Subject: sealed gripper for our machine-tending cells

We build robot cells that load castings into grinding and machining centres. The grippers work in grit and coolant, and our customers' own fitters look after them. We need a sealed pneumatic parallel gripper with two jaws, 600 a year.

Each jaw must travel 12 mm, both moving together, in no more than 0.15 s. At 6 bar we need a grip of 720 N, counted as the sum of both jaws, on fingers that touch the part up to 80 mm from the line of jaw travel. It must hold a 3.6 kg part by friction. When the robot presses a part home, the two jaws together take 1,800 N along the gripper's axis at their finger faces. A new jaw may roll no more than 0.1 degree either way.

With the jaws open and no fingers on, it must fit within 170 x 70 x 90 mm high, and weigh no more than 2 kg.

Our adapter plates have four M6 screws on 82 x 46 mm and two 5 mm dowels 82 mm apart on the centreline. Some cells hold the gripper by its back instead, with two M8 screws 82 mm apart and two 5 mm dowels 62 mm apart, all in one line. The fingers bolt to the outer ends of the jaws with four M6 screws in a cross, 18 mm between opposite screws. The two side by side sit in 10 mm locating bores.

Air is filtered, 4 to 8 bar, from a 5/2 valve through two G1/8 hoses at the front. We fit our own round 4 mm magnetic switches, and must be able to sense both ends of travel. The surroundings are at 5 to 60 °C. Some stations are hosed down and need IP65.

Greasing must be possible on the robot, and not be due more often than every 4 million cycles.

**Design reasoning**

**One piston, two jaws**

The grip sets the size of the drive. 720 N over both jaws is 360 N each, and the finger touches 80 mm off the jaw's line, so the jaw is tilted hard in its guide while it pulls. Friction there must come off the drive force before anything else is sized.

My first thought is two cylinders lying side by side along the jaws, tied by a rack and pinion. With the guide friction worked out below, each needs about 490 N at 6 bar. That is a 32 mm bore before rod and seals take their share, so about 35 mm in practice. Two of those side by side use up all 70 mm of depth with no walls. Stacked over a 32 mm jaw they make 102 mm, against 90 allowed.

One upright cylinder over the jaws fits better. Its piston carries a wedge down between them, and the ramps drive both jaws at once, so they cannot get out of step by more than the play. Down opens, up closes. I choose a 50 mm bore and a 14 mm rod. Closing at 6 bar gives π/4 x (50² - 14²) x 0.6 = 1,086 N.

The ramp angle is the real choice. At 32 degrees from the piston's axis, 12 mm of jaw takes 12 / tan 32 = 19.2 mm of piston. I allow 70 N for the rings, which leaves 508 N per jaw. With greased friction of 0.1, the ramp turns that into 508 x 0.795 / 0.615 = 657 N along the jaw. The open jaw has 45 mm in its guide, so a grip F at 80 mm costs 0.1 x (508 + 2F x 80/45) in friction. That gives F = 606 / 1.356, or about 447 N a jaw, less the drag of the jaw's wiper. There is room over 360 N.

A 45 degree ramp shortens the stroke to 12 mm, but the same sum gives 269 N. Reaching 360 N takes a 57 mm bore, and with 5 mm walls nearly all the depth. A 20 degree ramp grips harder but needs a 33 mm stroke. The cylinder and the wedge's space would each grow by 14 mm, and the gripper would be 105 mm tall. I stay at 32.

The wedge must pull as well as push, so each flank carries a T-head that runs in a slanted T-slot in its jaw. A pin in a slot would touch along a line; the heads have flat faces. If one finger is stopped on its way out at 8 bar, one head takes everything: 1,571 / 0.615 = 2,554 N on two faces of about 3.7 x 12.4 mm, or 28 MPa. The case-hardened steel yields only above 400 MPa, so the heads will not crush.

Only the rod guides the wedge, so one finger stopped on its way out pushes the rod sideways, at 8 bar with (1,571 - 70) x 0.795 / 0.615 = 1,940 N. The bush has 5.4 mm of unbroken bearing below its seal, so it sees 1,940 / (14 x 5.4) = 26 MPa on average. I set the heads far out so that this force can pass through the bush, or between bush and piston band, rather than levering on the rod from below. Bush and T-heads remain the hardest-worked slides in the gripper, and their wear is to be tested.

**Keeping the jaws straight and the grit out**

Ball rails would run more freely, but they would need covers over the whole stroke. A solid jaw that is its own slide can be wiped by one lip all round. A round jaw is easiest to grind, but then the wedge's T-head would have to take every rolling moment. I use a 32 mm square with 8 mm corners. Its flats are 16 mm wide, and 0.02 mm of play lets it roll 0.01 / 8 rad, or 0.07 degree each way.

The jaw's inner end is a fork whose cheeks run on past the wedge. That keeps 57 mm guided when closed and 45 mm when open. Under 900 N a jaw, the open finger face stands 17.5 mm beyond the guide, so the guide's ends see 350 and 1,250 N. Even if only the 16 x 7 mm of flat between fork and guide mouth carries the larger, that is 11 MPa.

A moulded nitrile wiper snaps into an undercut at each end of the guide. The jaws draw in and push out 968 x 24 mm³, about 23 cm³, every stroke. A tight chamber would pump against its own seals, so it breathes through a sintered vent with a G1/8 thread.

**Air, switches and mounting**

The G1/8 ports lead into drilled galleries. The left one reaches the underside of the piston by a plugged drilling beside the bore and a 1.2 mm slit at the cylinder's floor. The right one rises to a channel in the cover, 3.175 x 1.5 mm, the narrowest point on that side. Filling 38 cm³ in 0.15 s means about 53 m/s there. Further M5 ports in the cover and the back are plugged.

A ring magnet in the piston works however the piston is turned, and two undercut slots of 4.2 mm take the switches. They run down from notches in the cover to the level of the piston's underside at its lowest. The gripper itself has no cables.

The cover is 4.9 mm thick in a 5 mm slot, so the adapter bears on the housing alone. At 8 bar it sees about 1.9 kN, or 470 N on each M4 screw. The mounting holes run through at 5.1 mm, so M5 screws can also come up from below. Those would cross the M8 holes for back mounting, so a cell uses one or the other.

**Making 600 a year**

The housing is milled from 7075-T6. A casting would still need every bore, thread and gallery cut. The guide is broached, which is why it has one outline from end to end, and then hard anodised. The jaws are 16MnCr5, milled, case-hardened, ground all round to match their housing and hard chromed. The wedge is the same steel, with ground ramps. The rod is 42CrMo4, turned, ground and chromed; the bush is turned phosphor bronze; the piston is turned 7075. The cover is milled, the lid laser-cut from 5052 sheet, the centring sleeves turned and hardened, and the label die-cut. Rings, guide band, magnet, screws, plugs and vent are bought.

Assembly decides one split. The jaws can only slide onto the wedge outside the housing, so I keep wedge and rod apart. Wedge and jaws go into the guide as one bar, and the rod comes down through its bush. An M8 screw draws the wedge onto it through a window in the far face. Then follow piston, cover, wipers, lid, back plugs, vent and sleeves. For greasing, the fitter opens the jaws, takes out the vent and pumps grease through its thread.

**Against the customer's list**

- Travel: not yet shown, 12.05 mm a jaw on nominal sizes. Play in the T-slot takes 0.07 mm, so metal stops set for just 12 mm would miss by a hair. Those at the cover and the bush give the piston 19.4 mm, and each jaw 19.4 x tan 32 = 12.12 mm before play. That leaves 0.05 mm for machining errors, or 0.08 mm of piston stroke. Tolerances that keep within it are still to be set, and the travel is to be measured. There is no cushioning.
- Stroke time: to be tested. I expect 19.4 mm at 190 mm/s, or 0.10 s.
- Grip at 80 mm: about 890 N by calculation against 720. It rests on a friction of 0.1, so to be tested.
- 3.6 kg: to be tested with the grip. Even at a friction of 0.1 on the part, 720 N holds 72 N against a weight of 35 N.
- 1,800 N along the axis: to be tested. The bearing pressure is low by the sums above, but the housing is only 1.75 mm thick between the guide and the M8 counterbores.
- Roll: met when new at 20 °C, 0.07 degree against 0.1, but missed at 60 °C. There the aluminium guide outgrows the steel jaw by 0.015 mm, which makes 0.13 degree. The jaws must be ground to 0.01 mm of play instead, for 0.09 degree. That leaves only 0.004 mm at 5 °C, so free running in the cold is to be tested.
- Size with jaws open: met without the check valve, 154.0 x 60 x 77.5 mm, sleeves and lid included. Hose fittings stand out in front and are not counted. The valve would stand out there by more than the 10 mm of depth left, so the size with it is still open.
- Mass: met, 1.81 kg, which leaves 0.19 kg for the check valve.
- Adapter, back mounting, fingers and G1/8 hoses: met. The adapter gets M6 on 82 x 46 mm and dowels 82 mm apart, the back M8 at 82 mm and dowels at 62 mm, the fingers M6 in an 18 mm cross with 10 mm bores. Both G1/8 ports are in front.
- Switches: the slots fit; sensing at both ends is to be tested.
- 4 to 8 bar and 5 to 60 °C: nitrile suits the range; leakage to be tested.
- IP65: missed as delivered. The vent keeps out dust and splashes only. Hosed stations need a hose from its thread to a dry place, and that is to be tested. A G1/8 fitting and 5 m of 8 mm hose must go in the box for it; the parts list does not have them yet.
- Greasing: met on the robot. I plan for every 5 million cycles, to be tested.

Holding a casting without air is missed. Ramps this steep do not lock, so if the air fails a casting can fall and injure a fitter. Before release each gripper must get a pilot-operated check valve at its left port, with a hand release for the air it traps, and the stroke time and how long a casting stays held have to be tested with it fitted. Which valve to buy, where it fits within the size allowed and how it gets its pilot air from the right port are still to be worked out, and the model lacks it.

One more point stays open: because the jaws are ground to their housing, a spare jaw has to be matched too, which a fitter cannot do on site. Whether grippers can be sent in for new jaws is still to be asked of the customer.

design.py (build123d, millimetres) builds the pieces and their assembly, and ends with product, the parts list, where each made piece names the folder of its shop programs. Its other words: bodies: what moves as one, the first standing still; joins: how the copies of a body hold; joints: a tree, each at 0 in the pose drawn; loose: taken away before the rest moves; flexible: thin and springy; stops: copies that meet at the end of a range; loops: pins that close a linkage; order: each copy with the way it comes from, and how far; show: about six seconds of the product at work; stands: false if it is held, hung or bolted down; mounted: what a wall, door or bench holds; along: threaded on before the wire is fixed; yearly: how many are made in a year; spec: the ratings, loads, sizes and flows of such a product; drives: what moves each axis; tools: tool points with their payload.

FILE: design.py
"""Sealed pneumatic two-jaw parallel gripper: 50 bore, wedge drive, 12 stroke a jaw.

 Heights count from the housing's far face."""

import math

from build123d import *


# Threads as (major diameter, pitch, tap drill)
M3 = (3, 0.5, 2.5)
M4 = (4, 0.7, 3.3)
M5 = (5, 0.8, 4.2)
M6 = (6, 1, 5.1)
M8 = (8, 1.25, 6.8)
G18 = (9.728, 0.907, 8.8)  # G1/8 to ISO 228
POINT = 140  # angle of the drills' points
BREAK = 0.3  # broken edges and mouths of holes
SEAL_LEAD = math.tan(math.radians(20))  # slope of the lead-ins that an O-ring passes, to ISO 3601-2

# Guide, cylinder, jaws and rod have their sizes as coated. They are cut short by what the coat adds to each face
ANODISE = 0.015  # half of the hard anodising grows outward
CHROME = 0.01

# Housing
LENGTH = 124
DEPTH = 60
HEIGHT = 77
STEP_Z = 45
CYLINDER_LENGTH = 100
EDGE_R = 2
SLOT_W = 69.5  # the cover lies in this slot
SLOT_Z = HEIGHT - 5

# Mounting face: M6 from the adapter, or ISO 4762 M5 through from the far face; ISO 8734 dowels
MOUNT_X = 41
MOUNT_Y = 23
MOUNT_THREAD = 10
MOUNT_BORE_D = 9.5
MOUNT_BORE_DEPTH = 32
DOWEL_D = 5
DOWEL_DEPTH = 8
DOWEL_DRILL = DOWEL_D - 0.2
DOWEL_DRILLED = DOWEL_DEPTH + 1

# Cross holes for ISO 4762 M8
CROSS_Z = 47
CROSS_D = 8.5
CROSS_BORE_D = 13.5
CROSS_BORE_DEPTH = 33
BACK_DOWEL_X = 31

# Air: A (left) closes, B (right) opens
PORT_X = 31
PORT_Z = 64
PORT_MOUTH = 0.15
PORT_THREAD = 8
PORT_DRILLED = 11
PLUG_L = 5
PLUG_THREAD = 6.5
RISER_D = 3  # drillings from the slot down to the galleries
FEED_X = 30  # ports in the cover, for a feed without hoses
FEED_Y = 18
DROP = (-FEED_X, 8)  # the plugged drilling that takes the air of port A down beside the bore
SLIT_D = 22  # a keyseat cut lets it under the piston
SLIT_W = 1.2  # stays under the guide band
SLIT_R = 20.5  # from the piston's axis to the middle of the cut
RISER_B_X = 29  # takes the air of port B up, inside the cover's ring
RISER_B_Z = PORT_Z - 2
CHANNEL_W = 3.175  # in the cover, leads it over the piston
CHANNEL_DEPTH = 1.5

# C-slots for round 4 mm magnetic switches, and threads for switch brackets
SENSOR_X = 14
SENSOR_D = 4.2  # a switch still slides in it after anodising
SENSOR_LEAD = 0.2
SENSOR_Y = -DEPTH / 2 + 2.4
SENSOR_MOUTH = 3.175  # a 1/8 inch cutter's width
SENSOR_END_Z = 42
BRACKET_Y = 8
BRACKET_ZS = (55, 62)
BRACKET_THREAD = 5
BRACKET_DRILLED = 7

# Vent and label
VENT_RECESS_D = 20
VENT_RECESS_DEPTH = 5
VENT_AF = 13
VENT_HEX_H = 4
VENT_RIM_D = 11.5
VENT_RIM_H = 1
VENT_DISC_D = 8.6
VENT_DISC_T = 2
VENT_THREAD = 6
VENT_BORE = 6
VENT_TURN = 18
GRAIN_PITCH = 0.8
GRAIN_H = 0.08
LABEL_X = 30
LABEL_W = 20
LABEL_H = 18
LABEL_R = 2
LABEL_T = 0.5
LABEL_GAP = 0.2

# Stroke
JAW_STROKE = 12.12  # 12, and what the play in the T-slots and machining errors take
RAMP = 32  # from the piston's axis
SIN, COS, TAN = (f(math.radians(RAMP)) for f in (math.sin, math.cos, math.tan))
PISTON_STROKE = JAW_STROKE / TAN

# Cylinder
BORE = 50
BORE_LEAD = 1.8  # its mouth is wider than the piston's ring
FLOOR_Z = 43
SLIT_Z = FLOOR_Z + 0.1
FLOOR_GAP = 0.5  # under the piston, jaws open

# Piston: only its ring and its guide band touch the bore
PISTON_D = BORE - 0.4
PISTON_RING = (45, 2.5)  # bore and cord
RING_ROOT_D = 45.8  # stretches the ring 2% and squeezes it 15%
PISTON_GROOVE_W = 3.15
BAND_W = 2.5
BAND_D = BORE - 0.04
BAND_ROOT_D = 46.9  # for strip of 1.55
BAND_GROOVE_W = 2.65
BAND_SPLIT = 2
LAND = 0.9  # under and over the band
TOP_LAND = 1
RING_GROOVE_Z = 2 * LAND + BAND_GROOVE_W
PISTON_T = RING_GROOVE_Z + PISTON_GROOVE_W + TOP_LAND
HUB_T = 2.7  # between the screw's head and the rod
SOCKET_DEPTH = 1.5  # the rod's end sits in the piston
RECESS_D = 29  # takes the flange of the rod bush
RECESS_DEPTH = PISTON_T - HUB_T - SOCKET_DEPTH
PISTON_HOLE = 6.4
PISTON_SCREW_L = 12
MAGNET_D = 42  # a ring, which reaches the switches however the piston is turned
MAGNET_BORE = 32
MAGNET_T = 3
MAGNET_POCKET_D = MAGNET_D + 0.2
MAGNET_POCKET_DEPTH = MAGNET_T + 0.2

# Rod and its bush
ROD_BORE = 14  # H7, in bush, piston and wedge
ROD_D = ROD_BORE - 0.05  # pressing closes the bush by half of this
ROD_LEAD = 2  # on the end that passes the rod's ring
ROD_THREAD = 11  # for the piston's screw
ROD_DRILLED = 12.5
ROD_SCREW_L = 16  # draws the wedge onto the rod
ROD_SCREW_THREAD = 14
ROD_SCREW_DRILLED = 16
HUB_RING = (7, 1.5)
HUB_SEAT_D = 10.2  # in the rod's end
ROD_RING = (14, 2)
BUSH_SEAT = 22
BUSH_D = BUSH_SEAT + 0.06
BUSH_TOP_Z = FLOOR_Z + FLOOR_GAP + RECESS_DEPTH  # stops the opening piston
BUSH_L = 9.2  # ends just over the jaws
FLANGE_D = 28
FLANGE_T = BUSH_TOP_Z - FLOOR_Z
BUSH_RING = (25, 1)  # under the flange, round the shoulder that bears on the housing
SHOULDER_H = 0.8 * BUSH_RING[1]
BUSH_GROOVE_D = 17.4  # in the flange, so that the bearing below is unbroken
BUSH_GROOVE_W = 2.5
BUSH_LAND = 1  # above the groove

# Face seals: rings of one cord, each squeezed a fifth, with metal on metal beside it
CORD = 1.5
RING_SEAT = 0.8 * CORD
RING_GROOVE_W = 1.984  # of a stock cutter
FEED_RING = (5, CORD)
FEED_SEAT_D = FEED_RING[0] + 2 * CORD
COVER_RING_R = 26.75  # the cover's ring runs round the bore, and round the riser of port B in a lobe
LOBE_X = 22.3
LOBE_R = 10
LID_RING = (20, CORD)

# Cylinder cover
COVER_W = SLOT_W - 0.2
COVER_T = 4.9  # just under the mounting face
PISTON_Z = FLOOR_Z + FLOOR_GAP + PISTON_STROKE  # its underside, jaws closed
SPIGOT_D = BORE - 0.1
SPIGOT_H = SLOT_Z - PISTON_Z - PISTON_T  # stops the closing piston
RELIEF_D = 44
RELIEF_DEPTH = 0.5
HEAD_ROOM_D = 13
HEAD_ROOM_DEPTH = 3.6
NOTCH_W = SENSOR_D  # lets a switch into its C-slot
COVER_SCREW_X = 23
COVER_SCREW_Y = 24.5
COVER_SCREW_L = 10
COVER_HOLE = 4.5
COVER_BORE_D = 7.5
COVER_BORE_DEPTH = 3.1
COVER_THREAD = 9.5
COVER_DRILLED = 12
PIN = (-27, -15)  # locates the cover, which won't seat with its channel away from the riser
PIN_D = 3
PIN_L = 6
PIN_DEPTH = 4  # in the housing
PIN_DRILL = PIN_D - 0.2
PIN_DRILLED = PIN_DEPTH + 0.6
PIN_HOLE = PIN_D + 0.1  # in the cover
PIN_HOLE_DEPTH = PIN_L - PIN_DEPTH + 0.5

# Jaws and their guide
JAW_Z = 22.5
GUIDE = 32  # a rounded square
GUIDE_R = 8
JAW_PLAY = 0.02  # each jaw is ground to match its guide, and rolls under 0.1 degree in it
JAW = GUIDE - JAW_PLAY
JAW_R = GUIDE_R - JAW_PLAY / 2  # flats and corners all bear
JAW_X = LENGTH / 2 + 1  # finger face, closed
NOSE_X = 0.5  # inner end of its two cheeks, closed; 45 of the jaw stay in the guide when open
JAW_L = JAW_X - NOSE_X
JAW_CHAMFER = 0.5
FINGER_PITCH = 18  # four M6 in a cross
FINGER_THREAD = 12
FINGER_DRILLED = 15
SEAT_D = 10  # H7, for centring sleeves
SEAT_DEPTH = 2
SLEEVE_D = SEAT_D - 0.01  # h7, taken out by hand
SLEEVE_BORE = 6.5
SLEEVE_L = 3.9

# Jaw seals: widths count outward from the guide, depths from the end face
SEAL_MOUTH = 2.5
SEAL_UNDERCUT = 3.5
SEAL_COLLAR = 1.2
SEAL_DEPTH = 4.2
SEAL_LIP = 0.7  # how far the free lip reaches into the guide
SEAL_LIP_LAND = 0.4
SEAL_HEEL = 0.5
SEAL_RIB = 0.45  # how far its free back reaches into the floor of the seat

# Wedge: a T-head on each flank. Ramps are placed by their distance from the middle of its tip.
# The heads stand so far out that they pull within the jaws' guided length, and that the force of a single jaw
# crosses the rod in its bush, or between bush and guide band, all through the stroke
WEDGE_H = 12
WEDGE_L = 72  # trims the heads to a lead-in
WEDGE_W = 20
WEDGE_CHAMFER = 0.5
NECK_W = 10
CORE = 14
HOOK_T = 5
HOOK_GAP = 1
TEE_T = 5
TEE_PLAY = 0.03  # on each ramp
TEE_LEAD = 0.8  # height of the lead-in for the hooks
TEE_LEAD_ANGLE = 30  # from the ramp
SIDE_PLAY = 0.25
NECK_PLAY = 0.8  # the hooks clear the roots of the grooves
GROOVE_R = 0.762  # of a stock cutter
GREASE_DEPTH = 0.8  # a channel along the floor of each T-slot holds grease
FORK_W = WEDGE_W + 2 * SIDE_PLAY  # between a jaw's cheeks
THROAT_W = NECK_W + 2 * NECK_PLAY  # between its hooks
TEE_IN = CORE + HOOK_GAP + HOOK_T
TEE_OUT = TEE_IN + TEE_T
WEDGE_GAP = 0.3  # under the guide's roof, jaws closed, and over its floor, jaws open; the wedge never leaves the guide
WEDGE_Z = JAW_Z + GUIDE / 2 - WEDGE_GAP - WEDGE_H  # its tip, jaws closed
WEDGE_SOCKET = 4  # for the rod, whose lead-in clears its root
WEDGE_HOLE = 8.4
WEDGE_BORE_D = 14.5  # for the head of an ISO 4762 M8
WEDGE_BORE_DEPTH = 4.2
ROD_Z = WEDGE_Z + WEDGE_H - WEDGE_SOCKET  # its lower end, jaws closed
ROD_L = PISTON_Z + PISTON_T - HUB_T - ROD_Z

# Window for the rod's screw, whose head dips into it when the jaws are open, and its lid
WINDOW_D = 16
LID = 46  # square
LID_R = 5
LID_T = 3.04  # stock sheet
LID_PROUD = 0.5  # the gripper stands on its lid
LID_GAP = 0.2
LID_RECESS = LID_T - LID_PROUD
LID_SCREW_AT = 18  # from the middle, both ways
LID_SCREW_L = 8
LID_HOLE = 3.4
LID_SINK_D = 6.8
LID_THREAD = 6
LID_DRILLED = 8


def pair(x, y=0):
    return [(-x, y), (x, y)]


def corners(x, y):
    return [(-x, -y), (x, -y), (x, y), (-x, y)]


def from_below(places):
    return [(x, -y) for x, y in places]


MOUNTS = corners(MOUNT_X, MOUNT_Y)
COVER_SCREWS = corners(COVER_SCREW_X, COVER_SCREW_Y)
LID_SCREWS = corners(LID_SCREW_AT, LID_SCREW_AT)
FEEDS = pair(FEED_X, FEED_Y)
SLIT = tuple(v * SLIT_R / math.hypot(*DROP) for v in DROP)
SENSORS = pair(SENSOR_X, SENSOR_Y)
SLEEVES = pair(FINGER_PITCH / 2)
FINGER_HOLES = SLEEVES + [(v, u) for u, v in SLEEVES]

# Faces of the housing, each with its normal pointing outward
FRONT = Plane((0, -DEPTH / 2, 0), x_dir=(1, 0, 0), z_dir=(0, -1, 0))
BACK = Plane((0, DEPTH / 2, 0), x_dir=(-1, 0, 0), z_dir=(0, 1, 0))
TOP = Plane.XY.offset(HEIGHT)
SLOT = Plane.XY.offset(SLOT_Z)
FAR = Plane((0, 0, 0), x_dir=(1, 0, 0), z_dir=(0, 0, -1))
ENDS = [Plane((s * LENGTH / 2, 0, JAW_Z), x_dir=(0, s, 0), z_dir=(s, 0, 0)) for s in (1, -1)]

# The wedge's tip as the jaw sees it; the jaw's origin is the middle of its finger face
TIP_IN_JAW = (-JAW_X, 0, WEDGE_Z - JAW_Z)
ACROSS_RAMPS = Plane(TIP_IN_JAW, x_dir=(COS, 0, -SIN), z_dir=(SIN, 0, COS))  # its x points away from the wedge
ON_FLOOR = (Align.CENTER, Align.CENTER, Align.MIN)
OUTWARD = (Align.MIN, Align.CENTER)
INWARD = (Align.MAX, Align.CENTER)
HANGING = (Align.CENTER, Align.CENTER, Align.MAX)


def point_length(d):
    return d / 2 / math.tan(math.radians(POINT / 2))


def turned(outline):
    """A solid of revolution about z from (radius, z) corners."""
    with BuildPart() as solid:
        with BuildSketch(Plane.XZ):
            Polygon(*outline, align=None)
        revolve(axis=Axis.Z)
    return solid.part


def drill(face, places, *steps, mouth=BREAK, point=True):
    """Cuts a stepped hole, each step a (diameter, depth), into the piece at each place on a face."""
    r = steps[0][0] / 2
    outline, top = [(0, 0)] + [(r + mouth, 0)] * bool(mouth), mouth
    for d, depth in steps:
        outline += [(d / 2, -top), (d / 2, -depth)]
        top = depth
    outline.append((0, -top - point * point_length(steps[-1][0])))
    with Locations(face), Locations(*places):
        add(turned(outline), mode=Mode.SUBTRACT)


def tap(face, places, thread, depth, drilled):
    drill(face, places, (thread[0], depth), (thread[2], drilled))


def on_ramp(distance, z):
    """The point (x, z) of one of the wedge's right ramps at a height over its tip."""
    return distance / COS + z * TAN, z


def guide_outline(face, wider=0):
    with BuildSketch(face) as outline:
        RectangleRounded(GUIDE + 2 * wider, GUIDE + 2 * wider, GUIDE_R + wider)
    return outline.sketch


def lobe_ends():
    """Where the upper straight run of the cover's ring leaves the circle round the bore, and where it meets the lobe."""
    a = math.acos((COVER_RING_R - LOBE_R) / LOBE_X)
    return (COVER_RING_R * math.cos(a), COVER_RING_R * math.sin(a)), (LOBE_X + LOBE_R * math.cos(a), LOBE_R * math.sin(a))


def cover_ring_path():
    (x0, y0), (x1, y1) = lobe_ends()
    with BuildLine() as path:
        ThreePointArc((x0, y0), (-COVER_RING_R, 0), (x0, -y0))
        Line((x0, -y0), (x1, -y1))
        ThreePointArc((x1, -y1), (LOBE_X + LOBE_R, 0), (x1, y1))
        Line((x1, y1), (x0, y0))
    return path.wire()


def lid_ring_path():
    with BuildSketch() as path:
        Circle(sum(LID_RING) / 2)
    return path.sketch.wire()


def ring_groove(path, z=0):
    """Cuts a ring's groove upward into the face at z."""
    with BuildSketch(Plane.XY.offset(z)) as groove:
        add(Face(path.offset_2d(RING_GROOVE_W / 2), [path.offset_2d(-RING_GROOVE_W / 2)]))
    extrude(groove.sketch, RING_SEAT, dir=(0, 0, 1), mode=Mode.SUBTRACT)


def make_housing():
    with BuildPart() as housing:
        # Cylinder section with the cover's slot, edges broken
        with BuildSketch(Plane.XZ):
            with Locations((0, STEP_Z)):
                Rectangle(CYLINDER_LENGTH, HEIGHT - STEP_Z, align=(Align.CENTER, Align.MIN))
            with Locations((0, SLOT_Z)):
                Rectangle(SLOT_W, HEIGHT, align=(Align.CENTER, Align.MIN), mode=Mode.SUBTRACT)
        extrude(amount=DEPTH / 2, both=True)
        outlines = [e for e in housing.edges() if abs(e.center().Y) > 1 and e.center().Z > STEP_Z + 1]
        chamfer(outlines + housing.edges().filter_by(Axis.Y).group_by(Axis.Z)[-1], BREAK)

        # Jaw section, rounded at its upright and far edges
        with BuildPart() as block:
            Box(LENGTH, DEPTH, STEP_Z, align=ON_FLOOR)
            fillet(block.edges().filter_by_position(Axis.Z, 0, STEP_Z - 1), EDGE_R)

        # Guide, and a seal seat with an undercut in each end
        extrude(guide_outline(ENDS[0]), -LENGTH, mode=Mode.SUBTRACT)
        for end in ENDS:
            extrude(guide_outline(end, SEAL_MOUTH), -SEAL_DEPTH, mode=Mode.SUBTRACT)
            for face, wider in ((end, SEAL_MOUTH), (end.offset(-SEAL_DEPTH), 0)):
                loft([guide_outline(face, wider + BREAK), guide_outline(face.offset(-BREAK), wider)], mode=Mode.SUBTRACT)
            extrude(guide_outline(end.offset(-SEAL_COLLAR), SEAL_UNDERCUT), SEAL_COLLAR - SEAL_DEPTH, mode=Mode.SUBTRACT)
            flank = end.offset((CYLINDER_LENGTH - LENGTH) / 2)
            tap(flank, [(end.x_dir.Y * BRACKET_Y, z - JAW_Z) for z in BRACKET_ZS], M3, BRACKET_THREAD, BRACKET_DRILLED)

        # Far face: window, lid recess with the groove of its ring, counterbores of the through bolts
        with BuildSketch():
            RectangleRounded(LID + 2 * LID_GAP, LID + 2 * LID_GAP, LID_R + LID_GAP)
        extrude(amount=LID_RECESS, mode=Mode.SUBTRACT)
        drill(FAR.offset(-LID_RECESS), [(0, 0)], (WINDOW_D, JAW_Z - LID_RECESS), point=False)
        ring_groove(lid_ring_path(), LID_RECESS)
        tap(FAR.offset(-LID_RECESS), LID_SCREWS, M3, LID_THREAD, LID_DRILLED)
        drill(FAR, MOUNTS, (MOUNT_BORE_D, MOUNT_BORE_DEPTH), (M6[2], HEIGHT), point=False)

        # Cylinder bore and the seat of the rod bush
        add(turned([(0, SLOT_Z), (BORE / 2 + BORE_LEAD * SEAL_LEAD, SLOT_Z), (BORE / 2, SLOT_Z - BORE_LEAD), (BORE / 2, FLOOR_Z), (0, FLOOR_Z)]), mode=Mode.SUBTRACT)
        drill(Plane.XY.offset(FLOOR_Z), [(0, 0)], (BUSH_SEAT, FLOOR_Z - JAW_Z), point=False)

        # Mounting face, and the cover's threads and pin
        drill(TOP, MOUNTS, (M6[0], MOUNT_THREAD), mouth=2 * BREAK, point=False)
        drill(TOP, pair(MOUNT_X), (DOWEL_D, DOWEL_DEPTH), (DOWEL_DRILL, DOWEL_DRILLED))
        tap(SLOT, COVER_SCREWS, M4, COVER_THREAD, COVER_DRILLED)
        drill(SLOT, [PIN], (PIN_D, PIN_DEPTH), (PIN_DRILL, PIN_DRILLED))

        # Air: ports, galleries to the back, risers, and the way under the piston
        drill(FRONT, pair(PORT_X, PORT_Z), (G18[0], PORT_THREAD), (G18[2], PORT_DRILLED), mouth=PORT_MOUTH)
        tap(BACK, pair(PORT_X, PORT_Z), M5, PLUG_THREAD, DEPTH - PORT_DRILLED)
        drill(SLOT, FEEDS, (FEED_SEAT_D, RING_SEAT), (RISER_D, SLOT_Z - PORT_Z), mouth=0)
        drill(SLOT, [(RISER_B_X, 0)], (RISER_D, SLOT_Z - RISER_B_Z), mouth=0)
        tap(SLOT, [DROP], M5, PLUG_THREAD, SLOT_Z - SLIT_Z)
        with Locations((*SLIT, SLIT_Z)):
            Cylinder(SLIT_D / 2, SLIT_W, align=ON_FLOOR, mode=Mode.SUBTRACT)

        # Cross holes, with dowel holes on the back
        drill(FRONT, pair(MOUNT_X, CROSS_Z), (CROSS_BORE_D, CROSS_BORE_DEPTH), point=False)
        drill(BACK, pair(MOUNT_X, CROSS_Z), (CROSS_D, DEPTH - CROSS_BORE_DEPTH), point=False)
        drill(BACK, pair(BACK_DOWEL_X, CROSS_Z), (DOWEL_D, DOWEL_DEPTH), (DOWEL_DRILL, DOWEL_DRILLED))

        # C-slots
        drill(SLOT, SENSORS, (SENSOR_D, SLOT_Z - SENSOR_END_Z - SENSOR_MOUTH / 2), mouth=SENSOR_LEAD)
        with BuildSketch(FRONT):
            with Locations(*pair(SENSOR_X, SENSOR_END_Z)):
                SlotOverall(HEIGHT, SENSOR_MOUTH, rotation=90, align=OUTWARD)
        extrude(amount=-(DEPTH / 2 + SENSOR_Y), mode=Mode.SUBTRACT)

        # Vent recess with its thread into the jaw chamber, and the label's pocket with its rim broken
        drill(FRONT, [(0, JAW_Z)], (VENT_RECESS_D, VENT_RECESS_DEPTH), (G18[0], DEPTH / 2), point=False)
        with BuildSketch(FRONT):
            with Locations((LABEL_X, JAW_Z)):
                RectangleRounded(LABEL_W, LABEL_H, LABEL_R)
        extrude(amount=-LABEL_T, mode=Mode.SUBTRACT)
        with BuildSketch(FRONT):
            with Locations((LABEL_X, JAW_Z)):
                RectangleRounded(LABEL_W + 2 * BREAK, LABEL_H + 2 * BREAK, LABEL_R + BREAK)
        extrude(amount=-BREAK, taper=45, mode=Mode.SUBTRACT)
    return housing.part


def make_cylinder_cover():
    """z = 0 is the face that lies on the housing."""
    with BuildPart() as cover:
        Box(COVER_W, DEPTH, COVER_T, align=ON_FLOOR)
        chamfer(cover.edges().group_by(Axis.Z)[-1], BREAK)
        with BuildSketch():
            with Locations(*pair(SENSOR_X, SENSOR_Y + NOTCH_W / 2)):
                SlotOverall(DEPTH, NOTCH_W, rotation=90, align=INWARD)
        extrude(amount=COVER_T, mode=Mode.SUBTRACT)
        ring_groove(cover_ring_path())
        drill(FAR, from_below([PIN]), (PIN_HOLE, PIN_HOLE_DEPTH))

        # Spigot, relieved so that the air meets the whole piston, with room for the piston's screw
        Cylinder(SPIGOT_D / 2, SPIGOT_H, align=HANGING)
        drill(FAR.offset(SPIGOT_H), [(0, 0)], (RELIEF_D, RELIEF_DEPTH), (HEAD_ROOM_D, HEAD_ROOM_DEPTH), mouth=0, point=False)
        with BuildSketch(Plane.XY.offset(CHANNEL_DEPTH)):
            SlotCenterPoint((RISER_B_X / 2, 0), (RISER_B_X, 0), CHANNEL_W)
        extrude(amount=-CHANNEL_DEPTH - SPIGOT_H, mode=Mode.SUBTRACT)

        top = Plane.XY.offset(COVER_T)
        drill(top, COVER_SCREWS, (COVER_BORE_D, COVER_BORE_DEPTH), (COVER_HOLE, COVER_T), mouth=0, point=False)
        drill(top, FEEDS, (M5[0], COVER_T), mouth=0, point=False)
    return cover.part


def make_piston():
    """z = 0 is its underside."""
    with BuildPart() as piston:
        with BuildSketch(Plane.XZ):
            Rectangle(PISTON_D / 2, PISTON_T, align=Align.MIN)
            chamfer(vertices().group_by(Axis.X)[-1], BREAK)
            for root, z, width in ((BAND_ROOT_D, LAND, BAND_GROOVE_W), (RING_ROOT_D, RING_GROOVE_Z, PISTON_GROOVE_W)):
                with Locations((root / 2, z)):
                    Rectangle(PISTON_D, width, align=Align.MIN, mode=Mode.SUBTRACT)
        revolve(axis=Axis.Z)

        # The magnet's pocket, the recess for the bush, and the rod's socket
        drill(FAR, [(0, 0)], (MAGNET_POCKET_D, MAGNET_POCKET_DEPTH), (RECESS_D, RECESS_DEPTH), point=False)
        drill(FAR.offset(-RECESS_DEPTH), [(0, 0)], (ROD_BORE, SOCKET_DEPTH), (PISTON_HOLE, PISTON_T), point=False)
    return piston.part


def make_rod():
    """z = 0 is the end in the wedge. It is round from end to end, so that no edge meets its ring."""
    r, top = ROD_D / 2, Plane.XY.offset(ROD_L)
    with BuildPart() as rod:
        add(turned([(0, 0), (r - ROD_LEAD * SEAL_LEAD, 0), (r, ROD_LEAD), (r, ROD_L), (0, ROD_L)]))
        chamfer(rod.edges().group_by(Axis.Z)[-1], BREAK)
        tap(FAR, [(0, 0)], M8, ROD_SCREW_THREAD, ROD_SCREW_DRILLED)
        drill(top, [(0, 0)], (HUB_SEAT_D, RING_SEAT), (M6[0], ROD_THREAD), (M6[2], ROD_DRILLED), mouth=0)
    return rod.part


def make_rod_bush():
    """z = 0 is the top of its flange."""
    with BuildPart() as bush:
        Cylinder(FLANGE_D / 2, FLANGE_T - SHOULDER_H, align=HANGING)
        Cylinder(BUSH_RING[0] / 2, FLANGE_T, align=HANGING)
        Cylinder(BUSH_D / 2, BUSH_L, align=HANGING)
        Hole(ROD_BORE / 2)
        levels = bush.edges().filter_by(GeomType.CIRCLE).group_by(Axis.Z)
        chamfer(levels[0] + levels[-1], BREAK)
        with Locations((0, 0, -BUSH_LAND)):
            Cylinder(BUSH_GROOVE_D / 2, BUSH_GROOVE_W, align=HANGING, mode=Mode.SUBTRACT)
    return bush.part


def wedge_outline():
    """Corners (x, z) of the wedge's right half, from the tip up."""
    x, _ = on_ramp(TEE_OUT - TEE_PLAY, 0)
    return [(x, 0), (WEDGE_L / 2, (WEDGE_L / 2 - x) / TAN), (WEDGE_L / 2, WEDGE_H)]


def groove_outline(past=0):
    """Corners (x, z) of the groove behind the right T-head, which flares at the top; it runs out past both faces."""
    x, z = on_ramp(TEE_IN + TEE_PLAY, WEDGE_H - TEE_LEAD)
    flare = (TEE_LEAD + past) * math.tan(math.radians(RAMP + TEE_LEAD_ANGLE))
    return [on_ramp(CORE, -past), on_ramp(TEE_IN + TEE_PLAY, -past), (x, z), (x + flare, WEDGE_H + past), on_ramp(CORE, WEDGE_H + past)]


def make_wedge():
    """The origin is the middle of its tip."""
    with BuildPart() as groove:
        with BuildSketch(Plane.XZ.offset(NECK_W / 2)):
            Polygon(*groove_outline(past=2), align=None)
        extrude(amount=WEDGE_W)
        fillet(groove.edges().group_by(Axis.Y)[-1], GROOVE_R)
        mirror(about=Plane.XZ)
        mirror(about=Plane.YZ)

    with BuildPart() as wedge:
        with BuildSketch(Plane.XZ):
            Polygon(*wedge_outline(), *[(-x, z) for x, z in reversed(wedge_outline())], align=None)
        extrude(amount=WEDGE_W / 2, both=True)

        # Four slanted grooves leave a T-head on each flank
        add(groove.part, mode=Mode.SUBTRACT)
        sides = wedge.edges().group_by(Axis.Y)
        chamfer(sides[0] + sides[-1], WEDGE_CHAMFER)

        # Socket for the rod and counterbore for its screw, their roots rounded for the quench
        for face, d, depth in ((Plane.XY.offset(WEDGE_H), ROD_BORE, WEDGE_SOCKET), (FAR, WEDGE_BORE_D, WEDGE_BORE_DEPTH)):
            drill(face, [(0, 0)], (d, depth), mouth=WEDGE_CHAMFER, point=False)
            fillet(wedge.faces().sort_by_distance(face.offset(-depth).origin)[0].edges(), GROOVE_R)
        drill(FAR, [(0, 0)], (WEDGE_HOLE, WEDGE_H), mouth=0, point=False)
    return wedge.part


def make_jaw():
    """The origin is the middle of its finger face, which looks along +x."""
    with BuildPart() as jaw:
        with BuildSketch(Plane.YZ):
            RectangleRounded(JAW, JAW, JAW_R)
        extrude(amount=-JAW_L)
        ends = jaw.edges().group_by(Axis.X)
        chamfer(ends[0] + ends[-1], JAW_CHAMFER)

        # A slanted fork, whose cheeks carry the guide on past the wedge; behind it the throat, which ends in the grease channel
        with BuildSketch(ACROSS_RAMPS):
            for floor, width in ((TEE_IN - HOOK_T, FORK_W), (TEE_OUT + GREASE_DEPTH, THROAT_W)):
                with Locations((floor, 0)):
                    RectangleRounded(JAW_L, width, GROOVE_R, align=INWARD)
            # The T-slot's cutter leaves its corners sharp
            with Locations((TEE_IN, 0)):
                Rectangle(TEE_T, FORK_W, align=OUTWARD)
        extrude(amount=JAW_L, both=True, mode=Mode.SUBTRACT)

        drill(Plane.YZ, FINGER_HOLES, (SEAT_D, SEAT_DEPTH), (M6[0], FINGER_THREAD), (M6[2], FINGER_DRILLED))
    return jaw.part


def make_jaw_seal():
    """A wiper with a snap bead, drawn free; z = 0 is the housing's end face."""
    bead, neck, back, face, rib = SEAL_UNDERCUT + 0.1, SEAL_MOUTH - 0.1, 0.1 - SEAL_DEPTH, -SEAL_COLLAR / 2, -SEAL_DEPTH - SEAL_RIB
    section = [(SEAL_HEEL, back), (neck - 1, back), (neck - 0.6, rib), (neck, rib), (bead, back + 1.2), (bead, -SEAL_COLLAR), (neck, -SEAL_COLLAR), (neck, face),
               (SEAL_HEEL + 0.5, face), (SEAL_HEEL, 0), (-SEAL_LIP, 0), (-SEAL_LIP, -SEAL_LIP_LAND), (SEAL_HEEL, back / 2)]
    straight = GUIDE / 2 - GUIDE_R
    with BuildPart() as seal:
        with BuildLine():
            Line((GUIDE / 2, 0), (GUIDE / 2, straight))
            RadiusArc((GUIDE / 2, straight), (straight, GUIDE / 2), -GUIDE_R)
            Line((straight, GUIDE / 2), (0, GUIDE / 2))
        with BuildSketch(Plane.XZ):
            Polygon(*[(GUIDE / 2 + out, z) for out, z in section], align=None)
        sweep()
        mirror(about=Plane.XZ)
        mirror(about=Plane.YZ)
    return seal.part


def make_centring_sleeve():
    with BuildPart() as sleeve:
        Cylinder(SLEEVE_D / 2, SLEEVE_L, align=ON_FLOOR)
        chamfer(sleeve.edges().filter_by(GeomType.CIRCLE), BREAK)
        Hole(SLEEVE_BORE / 2)
    return sleeve.part


def make_lid():
    """z = 0 is its outer face."""
    with BuildPart() as lid:
        with BuildSketch():
            RectangleRounded(LID, LID, LID_R)
        extrude(amount=LID_T)
        drill(FAR, LID_SCREWS, (LID_HOLE, LID_T), mouth=(LID_SINK_D - LID_HOLE) / 2, point=False)
    return lid.part


def make_label():
    with BuildPart() as label:
        with BuildSketch():
            RectangleRounded(LABEL_W - 2 * LABEL_GAP, LABEL_H - 2 * LABEL_GAP, LABEL_R - LABEL_GAP)
        extrude(amount=LABEL_T)
    return label.part


# Bought parts


def make_vent_body():
    """z = 0 bears on the floor of the recess."""
    top, corner = VENT_HEX_H + VENT_RIM_H, VENT_AF / 2 / math.cos(math.radians(30))
    with BuildPart() as body:
        with BuildSketch():
            RegularPolygon(corner, 6)
        extrude(amount=VENT_HEX_H)
        add(turned([(0, 0), (corner, 0), (corner, VENT_HEX_H - 0.5), (VENT_AF / 2, VENT_HEX_H), (0, VENT_HEX_H)]), mode=Mode.INTERSECT)
        Cylinder(VENT_RIM_D / 2, top, align=ON_FLOOR)
        fillet(body.edges().group_by(Axis.Z)[-1], 0.8)
        Cylinder(G18[0] / 2, VENT_THREAD, align=HANGING)
        chamfer(body.edges().group_by(Axis.Z)[0], 0.6)
        drill(Plane.XY.offset(top), [(0, 0)], (VENT_DISC_D, VENT_DISC_T + BREAK), (VENT_BORE, top + VENT_THREAD), point=False)
    return body.part


def make_vent_disc():
    with BuildPart() as disc:
        Cylinder(VENT_DISC_D / 2, VENT_DISC_T, align=ON_FLOOR)
        for ring in range(int(VENT_DISC_D / 2 / GRAIN_PITCH)):
            with Locations((0, 0, VENT_DISC_T + GRAIN_H - GRAIN_PITCH)), PolarLocations(ring * GRAIN_PITCH, max(6 * ring, 1), start_angle=17 * ring):
                Sphere(GRAIN_PITCH, arc_size1=45, align=None)
    return disc.part


def hexagon_socket(z, across, depth):
    with BuildSketch(Plane.XY.offset(z)) as socket:
        RegularPolygon(across / 2, 6, major_radius=False)
    extrude(socket.sketch, -depth, mode=Mode.SUBTRACT)


def cap_screw(thread, length, head_d, head_h, key):
    """z = 0 is under the head."""
    with BuildPart() as screw:
        Cylinder(head_d / 2, head_h, align=ON_FLOOR)
        Cylinder(thread[0] / 2, length, align=HANGING)
        levels = screw.edges().filter_by(GeomType.CIRCLE).group_by(Axis.Z)
        chamfer(levels[0] + levels[-1], thread[1] / 2)
        hexagon_socket(head_h, key, min(0.75 * head_h, key))
    return screw.part


def make_cover_screw():
    """DIN 7984 M4."""
    return cap_screw(M4, COVER_SCREW_L, 7, 2.8, 2.5)


def make_rod_screw():
    """ISO 4762 M8."""
    return cap_screw(M8, ROD_SCREW_L, 13, 8, 6)


def make_piston_screw():
    """ISO 7380 M6; z = 0 is under the head."""
    with BuildPart() as screw:
        with BuildSketch(Plane.XZ):
            with BuildLine():
                Polyline((2.4, 3.3), (0, 3.3), (0, 0), (5.25, 0), (5.25, 0.5))
                RadiusArc((5.25, 0.5), (2.4, 3.3), -6)
            make_face()
        revolve(axis=Axis.Z)
        Cylinder(M6[0] / 2, PISTON_SCREW_L, align=HANGING)
        chamfer(screw.edges().filter_by(GeomType.CIRCLE).group_by(Axis.Z)[0], 0.6)
        hexagon_socket(3.3, 4, 2.1)
    return screw.part


def make_cover_pin():
    """ISO 2338."""
    with BuildPart() as pin:
        Cylinder(PIN_D / 2, PIN_L, align=ON_FLOOR)
        chamfer(pin.edges().filter_by(GeomType.CIRCLE), BREAK)
    return pin.part


def make_lid_screw():
    """ISO 10642 M3."""
    r, head_r = M3[0] / 2, 1.12 * M3[0]
    with BuildPart() as screw:
        add(turned([(0, 0), (head_r, 0), (r, r - head_r), (r, -LID_SCREW_L), (0, -LID_SCREW_L)]))
        chamfer(screw.edges().filter_by(GeomType.CIRCLE).group_by(Axis.Z)[0], 0.3)
        hexagon_socket(0, 2, 1.3)
    return screw.part


def make_plug():
    """ISO 4026 M5, put in with thread sealant."""
    with BuildPart() as plug:
        Cylinder(M5[0] / 2, PLUG_L, align=HANGING)
        chamfer(plug.edges().filter_by(GeomType.CIRCLE).group_by(Axis.Z)[0], 0.6)
        hexagon_socket(0, 2.5, 2)
    return plug.part


def o_ring(bore, cord):
    with BuildPart() as ring:
        Torus((bore + cord) / 2, cord / 2)
    return ring.part


def make_piston_ring():
    return o_ring(*PISTON_RING)


def make_rod_ring():
    return o_ring(*ROD_RING)


def make_hub_ring():
    return o_ring(*HUB_RING)


def make_bush_ring():
    return o_ring(*BUSH_RING)


def make_feed_ring():
    return o_ring(*FEED_RING)


def make_lid_ring():
    return o_ring(*LID_RING)


def make_cover_ring():
    """A round O-ring as it lies in its lobed groove."""
    path = cover_ring_path()
    with BuildPart() as ring:
        with BuildSketch(Plane(path @ 0, z_dir=path % 0)):
            Circle(CORD / 2)
        sweep(path=path)
    return ring.part


def make_guide_band():
    """Split, so that it springs over the piston's land."""
    with BuildPart() as band:
        Cylinder(BAND_D / 2, BAND_W)
        Hole(BAND_ROOT_D / 2)
        Box(BAND_SPLIT, BAND_D, BAND_W, align=(Align.CENTER, Align.MIN, Align.CENTER), mode=Mode.SUBTRACT)
    return band.part


def make_magnet():
    with BuildPart() as magnet:
        Cylinder(MAGNET_D / 2, MAGNET_T, align=ON_FLOOR)
        Hole(MAGNET_BORE / 2)
        chamfer(magnet.edges().filter_by(GeomType.CIRCLE), BREAK)
    return magnet.part


def at(x, y, z):
    """A place on the housing, which stands on its lid."""
    return [x, y, z + LID_PROUD]


def place(x, y, z):
    return Location(at(x, y, z))


def on(face, x=0, y=0, z=0):
    return place(0, 0, 0) * face.location * Location((x, y, z))

if __name__ == "__main__":
    jaw, jaw_seal, sleeve = make_jaw(), make_jaw_seal(), make_centring_sleeve()
    cover_screw, lid_screw, plug, feed_ring = make_cover_screw(), make_lid_screw(), make_plug(), make_feed_ring()
    vent = on(FRONT, 0, JAW_Z, -VENT_RECESS_DEPTH) * Rot(0, 0, VENT_TURN)
    cover_top, piston_top = SLOT_Z + COVER_T, PISTON_Z + PISTON_T
    assembly = Compound(children=[
        place(0, 0, 0) * make_housing(),  # Housing-1
        place(0, 0, SLOT_Z) * make_cylinder_cover(),  # Cylinder cover-1
        place(0, 0, SLOT_Z + RING_SEAT / 2) * make_cover_ring(),  # Cover ring-1
        *[place(x, y, SLOT_Z - RING_SEAT / 2) * feed_ring for x, y in FEEDS],  # Feed ring
        *[place(x, y, cover_top - COVER_BORE_DEPTH) * cover_screw for x, y in COVER_SCREWS],  # Cover screw
        place(*PIN, SLOT_Z - PIN_DEPTH) * make_cover_pin(),  # Cover pin-1
        place(0, 0, BUSH_TOP_Z) * make_rod_bush(),  # Rod bush-1
        place(0, 0, FLOOR_Z + SHOULDER_H / 2) * make_bush_ring(),  # Bush ring-1
        place(0, 0, BUSH_TOP_Z - BUSH_LAND - BUSH_GROOVE_W / 2) * make_rod_ring(),  # Rod ring-1
        place(0, 0, PISTON_Z) * make_piston(),  # Piston-1
        place(0, 0, PISTON_Z + RING_GROOVE_Z + PISTON_GROOVE_W / 2) * make_piston_ring(),  # Piston ring-1
        place(0, 0, PISTON_Z + LAND + BAND_GROOVE_W / 2) * make_guide_band(),  # Guide band-1
        place(0, 0, PISTON_Z + MAGNET_POCKET_DEPTH - MAGNET_T) * make_magnet(),  # Magnet-1
        place(0, 0, piston_top) * make_piston_screw(),  # Piston screw-1
        place(0, 0, ROD_Z) * make_rod(),  # Rod-1
        place(0, 0, ROD_Z + ROD_L - RING_SEAT / 2) * make_hub_ring(),  # Hub ring-1
        on(FAR, z=-WEDGE_Z - WEDGE_BORE_DEPTH) * make_rod_screw(),  # Rod screw-1
        place(0, 0, WEDGE_Z) * make_wedge(),  # Wedge-1
        place(JAW_X, 0, JAW_Z) * jaw,  # Jaw-1
        place(-JAW_X, 0, JAW_Z) * Rot(0, 0, 180) * jaw,  # Jaw-2
        *[on(end) * jaw_seal for end in ENDS],  # Jaw seal
        *[on(end, u, v, JAW_X - LENGTH / 2 - SEAT_DEPTH) * sleeve for end in ENDS for u, v in SLEEVES],  # Centring sleeve
        place(0, 0, -LID_PROUD) * make_lid(),  # Lid-1
        place(0, 0, LID_RECESS + RING_SEAT / 2) * make_lid_ring(),  # Lid ring-1
        *[on(FAR, x, y, LID_PROUD - (LID_SINK_D / 2 - 1.12 * M3[0])) * lid_screw for x, y in LID_SCREWS],  # Lid screw
        place(*DROP, SLOT_Z - BREAK) * plug,  # Plug-1
        *[place(x, y, cover_top) * plug for x, y in FEEDS],  # Plug
        *[on(BACK, x, z, -BREAK) * plug for x, z in pair(PORT_X, PORT_Z)],  # Plug
        vent * make_vent_body(),  # Vent body-1
        vent * Pos(0, 0, VENT_HEX_H + VENT_RIM_H - BREAK - VENT_DISC_T) * make_vent_disc(),  # Vent disc-1
        on(FRONT, LABEL_X, JAW_Z, -LABEL_T) * make_label(),  # Label-1
    ])


def copies(name, *numbers):
    return [f"{name}-{n}" for n in numbers]


def male(thread, length):
    return [{"male": True, "d": thread[0], "pitch": thread[1], "from": [0, 0, 0], "to": [0, 0, -length]}]


def step(names, way, travel):
    return {"put": names, "from": way, "travel": travel}


UP, DOWN, RIGHT, LEFT, AHEAD, BEHIND = [0, 0, 1], [0, 0, -1], [1, 0, 0], [-1, 0, 0], [0, -1, 0], [0, 1, 0]
VENT = "flat sintered bronze vent filter G1/8, brass, hexagon 13"
RATED_BAR, MOST_BAR = 6, 8
CLOSING_FORCE = round(math.pi / 4 * (BORE**2 - ROD_BORE**2) * RATED_BAR / 10)
GRIP, AXIAL_LOAD = 720, 1800  # rated newtons, each the sum of both jaws
TEE_X, _ = on_ramp(TEE_IN + TEE_T / 2, WEDGE_H / 2)  # middle of a T-head
JAWS = [("right jaw", 1), ("left jaw", -1)]
SLEEVE_SEATS = [(2 * i + k + 1, jaw, side, u) for i, (jaw, side) in enumerate(JAWS) for k, (u, _) in enumerate(SLEEVES)]

product = {
    "name": "Sealed pneumatic parallel gripper",
    "yearly": 600,
    "pieces": {
        "Housing": {"folder": "housing", "material": "aluminium 7075-T6", "finish": "#46484b anodised aluminium"},
        "Cylinder cover": {"folder": "cylinder_cover", "material": "aluminium 7075-T6", "finish": "#37393b anodised aluminium"},
        "Piston": {"folder": "piston", "material": "aluminium 7075-T6", "finish": "aluminium"},
        "Rod bush": {"folder": "rod_bush", "material": "phosphor bronze", "finish": "bronze"},
        "Rod": {"folder": "rod", "material": "alloy steel 42CrMo4", "finish": "chrome"},
        "Wedge": {"folder": "wedge", "material": "case-hardening steel 16MnCr5", "finish": "steel"},
        "Jaw": {"folder": "jaw", "material": "case-hardening steel 16MnCr5", "finish": "chrome"},
        "Jaw seal": {"folder": "jaw_seal", "material": "rubber NBR", "finish": "black rubber"},
        "Centring sleeve": {"folder": "centring_sleeve", "material": "alloy steel 42CrMo4", "finish": "steel"},
        "Lid": {"folder": "lid", "material": "aluminium 5052-H32", "finish": "#37393b anodised aluminium"},
        "Label": {"folder": "label", "material": "PET", "finish": "#4b5054 plastic"},
        "Cover screw": {"bought": "low head socket cap screw DIN7984 M4x10", "material": "steel", "finish": "blackened steel", "grams": 1.6, "threads": male(M4, COVER_SCREW_L)},
        "Cover pin": {"bought": "ISO2338 3x6"},
        "Piston screw": {"bought": "ISO7380 M6x12"},
        "Rod screw": {"bought": "ISO4762 M8x16"},
        "Lid screw": {"bought": "ISO10642 M3x8"},
        "Plug": {"bought": "ISO4026 M5x5", "finish": "blackened steel"},
        "Piston ring": {"bought": "ORING 45x2.5", "material": "rubber NBR"},
        "Guide band": {"bought": "split piston guide ring 50 x 2.5 x 1.55, bronze-filled PTFE", "material": "PTFE", "finish": "#6b5a45 plastic", "grams": 1.8, "flexible": True},
        "Rod ring": {"bought": "ORING 14x2", "material": "rubber NBR"},
        "Hub ring": {"bought": "ORING 7x1.5", "material": "rubber NBR"},
        "Bush ring": {"bought": "ORING 25x1", "material": "rubber NBR"},
        "Feed ring": {"bought": "ORING 5x1.5", "material": "rubber NBR"},
        "Cover ring": {"bought": "O-ring 54 x 1.5, NBR 70", "material": "rubber NBR", "finish": "black rubber", "grams": 0.4},
        "Lid ring": {"bought": "ORING 20x1.5", "material": "rubber NBR"},
        "Magnet": {"bought": "ring magnet 42 x 32 x 3, magnetised along, plastic-bonded neodymium", "finish": "black plastic", "grams": 10.5},
        "Vent body": {"bought": VENT, "material": "brass", "finish": "brass", "grams": 6, "threads": male(G18, VENT_THREAD)},
        "Vent disc": {"bought": VENT, "material": "sintered bronze", "finish": "#dcb47c bronze", "grams": 0.7},
    },
    "bodies": {
        "housing": ["Housing-1"],
        "piston": ["Piston-1", "Rod-1", "Wedge-1", "Piston screw-1", "Rod screw-1", "Piston ring-1", "Guide band-1", "Hub ring-1", "Magnet-1"],
        "right jaw": ["Jaw-1"],
        "left jaw": ["Jaw-2"],
        **{f"sleeve {n}": [f"Centring sleeve-{n}"] for n, *_ in SLEEVE_SEATS},
    },
    # Screws go in with threadlocker (M3 at 1 N m, M4 at 2, M6 at 8, M8 of class 10.9 at 30), plugs with thread sealant
    "joins": [
        ["Rod bush-1", "Housing-1", "press"],
        ["Label-1", "Housing-1", "glue"],
        ["Cover pin-1", "Housing-1", "press"],
        ["Magnet-1", "Piston-1", "glue"],
        *[[seal, "Housing-1", "snap"] for seal in copies("Jaw seal", 1, 2)],
    ],
    "joints": [
        {"name": "piston", "type": "slide", "on": "housing", "moves": "piston", "at": at(0, 0, BUSH_TOP_Z), "axis": DOWN, "range": [0, PISTON_STROKE]},
        {"name": "right jaw", "type": "slide", "on": "housing", "moves": "right jaw", "at": at(MOUNT_X, 0, JAW_Z), "axis": RIGHT, "range": [0, JAW_STROKE]},
        {"name": "left jaw", "type": "slide", "on": "housing", "moves": "left jaw", "at": at(-MOUNT_X, 0, JAW_Z), "axis": LEFT, "range": [0, JAW_STROKE]},
        # The sleeves are a push fit, and only stick in their seats until the fingers shut them in
        *[
            {"name": f"sleeve {n}", "type": "slide", "on": jaw, "moves": f"sleeve {n}", "at": at(side * JAW_X, side * u, JAW_Z), "axis": [side, 0, 0], "range": [0, SLEEVE_L], "loose": True}
            for n, jaw, side, u in SLEEVE_SEATS
        ],
    ],
    "stops": [
        {"joint": "piston", "at": 0, "between": ["Piston-1", "Cylinder cover-1"]},
        {"joint": "piston", "at": PISTON_STROKE, "between": ["Piston-1", "Rod bush-1"]},
    ],
    "loops": [
        {"between": [jaw, "piston"], "type": "slot", "at": at(side * TEE_X, 0, WEDGE_Z + WEDGE_H / 2), "axis": BEHIND, "along": [side * SIN, 0, COS]}
        for jaw, side in JAWS
    ],
    # The only supply is air, 4 to 8 bar, from a 5/2 valve to ports A and B. There are no electrics: switches and their leads are accessories.
    # The forces are pressure times the closing area; the rings' friction takes about 70 N of them
    "drives": [{"joint": "piston", "by": ["Housing-1", "Piston-1"], "rated": CLOSING_FORCE, "peak": CLOSING_FORCE * MOST_BAR // RATED_BAR, "speed": 190, "brake": False}],
    # The load hangs between two fingers, which the user makes, and both jaws share it
    "tools": [{"on": "Jaw-1", "at": at(JAW_X, 0, JAW_Z), "payload_kg": 3.6}],
    # Lubrication: 6 g of EP lithium grease, NLGI 2, on the guide, in the T-slots and their channels, and behind the jaw seals' lips;
    # 1 g of NBR-safe cylinder grease on bore, rod, band and rings. The air needs no oil.
    # Every 5 million cycles the jaws are opened, the vent is taken out, and 3 g more go in through its G1/8 thread
    "order": [
        {"put": ["Housing-1"]},
        step(["Plug-1", "Cover pin-1"], UP, 15),
        {"group": "bush", "steps": [{"put": ["Rod bush-1"]}, step(["Rod ring-1"], UP, 10), step(["Bush ring-1"], DOWN, 10)]},
        step(["@bush"], UP, 45),
        # On the bench each greased jaw slides down onto its T-head until its top is just over the wedge's; the three go into the guide as one bar
        {"group": "jaws", "steps": [{"put": ["Wedge-1"]}, step(["Jaw-1"], [SIN, 0, COS], 45), step(["Jaw-2"], [-SIN, 0, COS], 45)]},
        step(["@jaws"], RIGHT, 130),
        # Both finger faces are held 1 proud of the housing, which puts the wedge's socket under the rod; a collet holds the rod against its screw
        step(["Rod-1"], UP, 45),
        step(["Rod screw-1"], DOWN, 45),
        step(["Hub ring-1"], UP, 10),
        {"group": "piston", "steps": [{"put": ["Piston-1"]}, step(["Magnet-1"], DOWN, 10), step(["Guide band-1"], DOWN, 10), step(["Piston ring-1"], UP, 10)]},
        step(["@piston"], UP, 20),
        step(["Piston screw-1"], UP, 30),
        step(copies("Feed ring", 1, 2), UP, 10),
        {"group": "cover", "steps": [{"put": ["Cylinder cover-1"]}, step(["Cover ring-1"], DOWN, 10)]},
        step(["@cover"], UP, 15),
        step(copies("Cover screw", 1, 2, 3, 4), UP, 20),
        step(copies("Plug", 2, 3), UP, 10),
        step(["Jaw seal-1"], RIGHT, 10),
        step(["Jaw seal-2"], LEFT, 10),
        step(["Lid ring-1"], DOWN, 10),
        step(["Lid-1"], DOWN, 10),
        step(copies("Lid screw", 1, 2, 3, 4), DOWN, 15),
        step(copies("Plug", 4, 5), BEHIND, 10),
        step(["Vent body-1", "Vent disc-1"], AHEAD, 20),
        step(copies("Centring sleeve", 1, 2), RIGHT, 10),
        step(copies("Centring sleeve", 3, 4), LEFT, 10),
        step(["Label-1"], AHEAD, 5),
    ],
    "show": [
        {"move": {"piston": PISTON_STROKE}, "seconds": 1.5},
        {"move": {"piston": 0}, "seconds": 1.5},
        {"move": {"piston": PISTON_STROKE}, "seconds": 0.8},
        {"move": {"piston": PISTON_STROKE / 3}, "seconds": 0.8},
        {"move": {"piston": PISTON_STROKE}, "seconds": 0.7},
        {"move": {"piston": 0}, "seconds": 0.7},
    ],
    "stands": False,
    "mounted": ["Housing-1"],
    "spec": {
        "grams": 1810,
        "size": [2 * (JAW_X + SLEEVE_L - SEAT_DEPTH), DEPTH, HEIGHT + LID_PROUD],
        "ip": 65,  # only with a hose in place of the vent, which as drawn keeps out dust and splashes
        "mates": [["Housing-1", "G1/8"], ["Housing-1", "M6"], ["Jaw-1", "M6"], ["Jaw-2", "M6"]],
        # Each entry puts the whole grip on one jaw; in use the two share it, with about 550 N each on 20 mm fingers at 6 bar
        "work": [{"drive": "piston", "by": "fluid", "out": jaw, "travel": JAW_STROKE, "newtons": GRIP, "rated": CLOSING_FORCE} for jaw, _ in JAWS],
        "loads": [
            {"in": "Housing-1", "bar": MOST_BAR},
            *[{"on": jaw, "newtons": AXIAL_LOAD / 2, "way": DOWN, "at": at(side * JAW_X, 0, JAW_Z)} for jaw, side in (("Jaw-1", 1), ("Jaw-2", -1))],
        ],
        "flows": [
            # Each way ends in its own chamber, and the piston keeps the two apart
            {"of": "air", "bar": MOST_BAR, "in": at(-PORT_X, 2 - DEPTH / 2, PORT_Z), "out": at(*SLIT, SLIT_Z + SLIT_W / 2), "bore": 2},
            {"of": "air", "bar": MOST_BAR, "in": at(PORT_X, 2 - DEPTH / 2, PORT_Z), "out": at(HEAD_ROOM_D, 0, SLOT_Z), "bore": 2},
        ],
    },
}
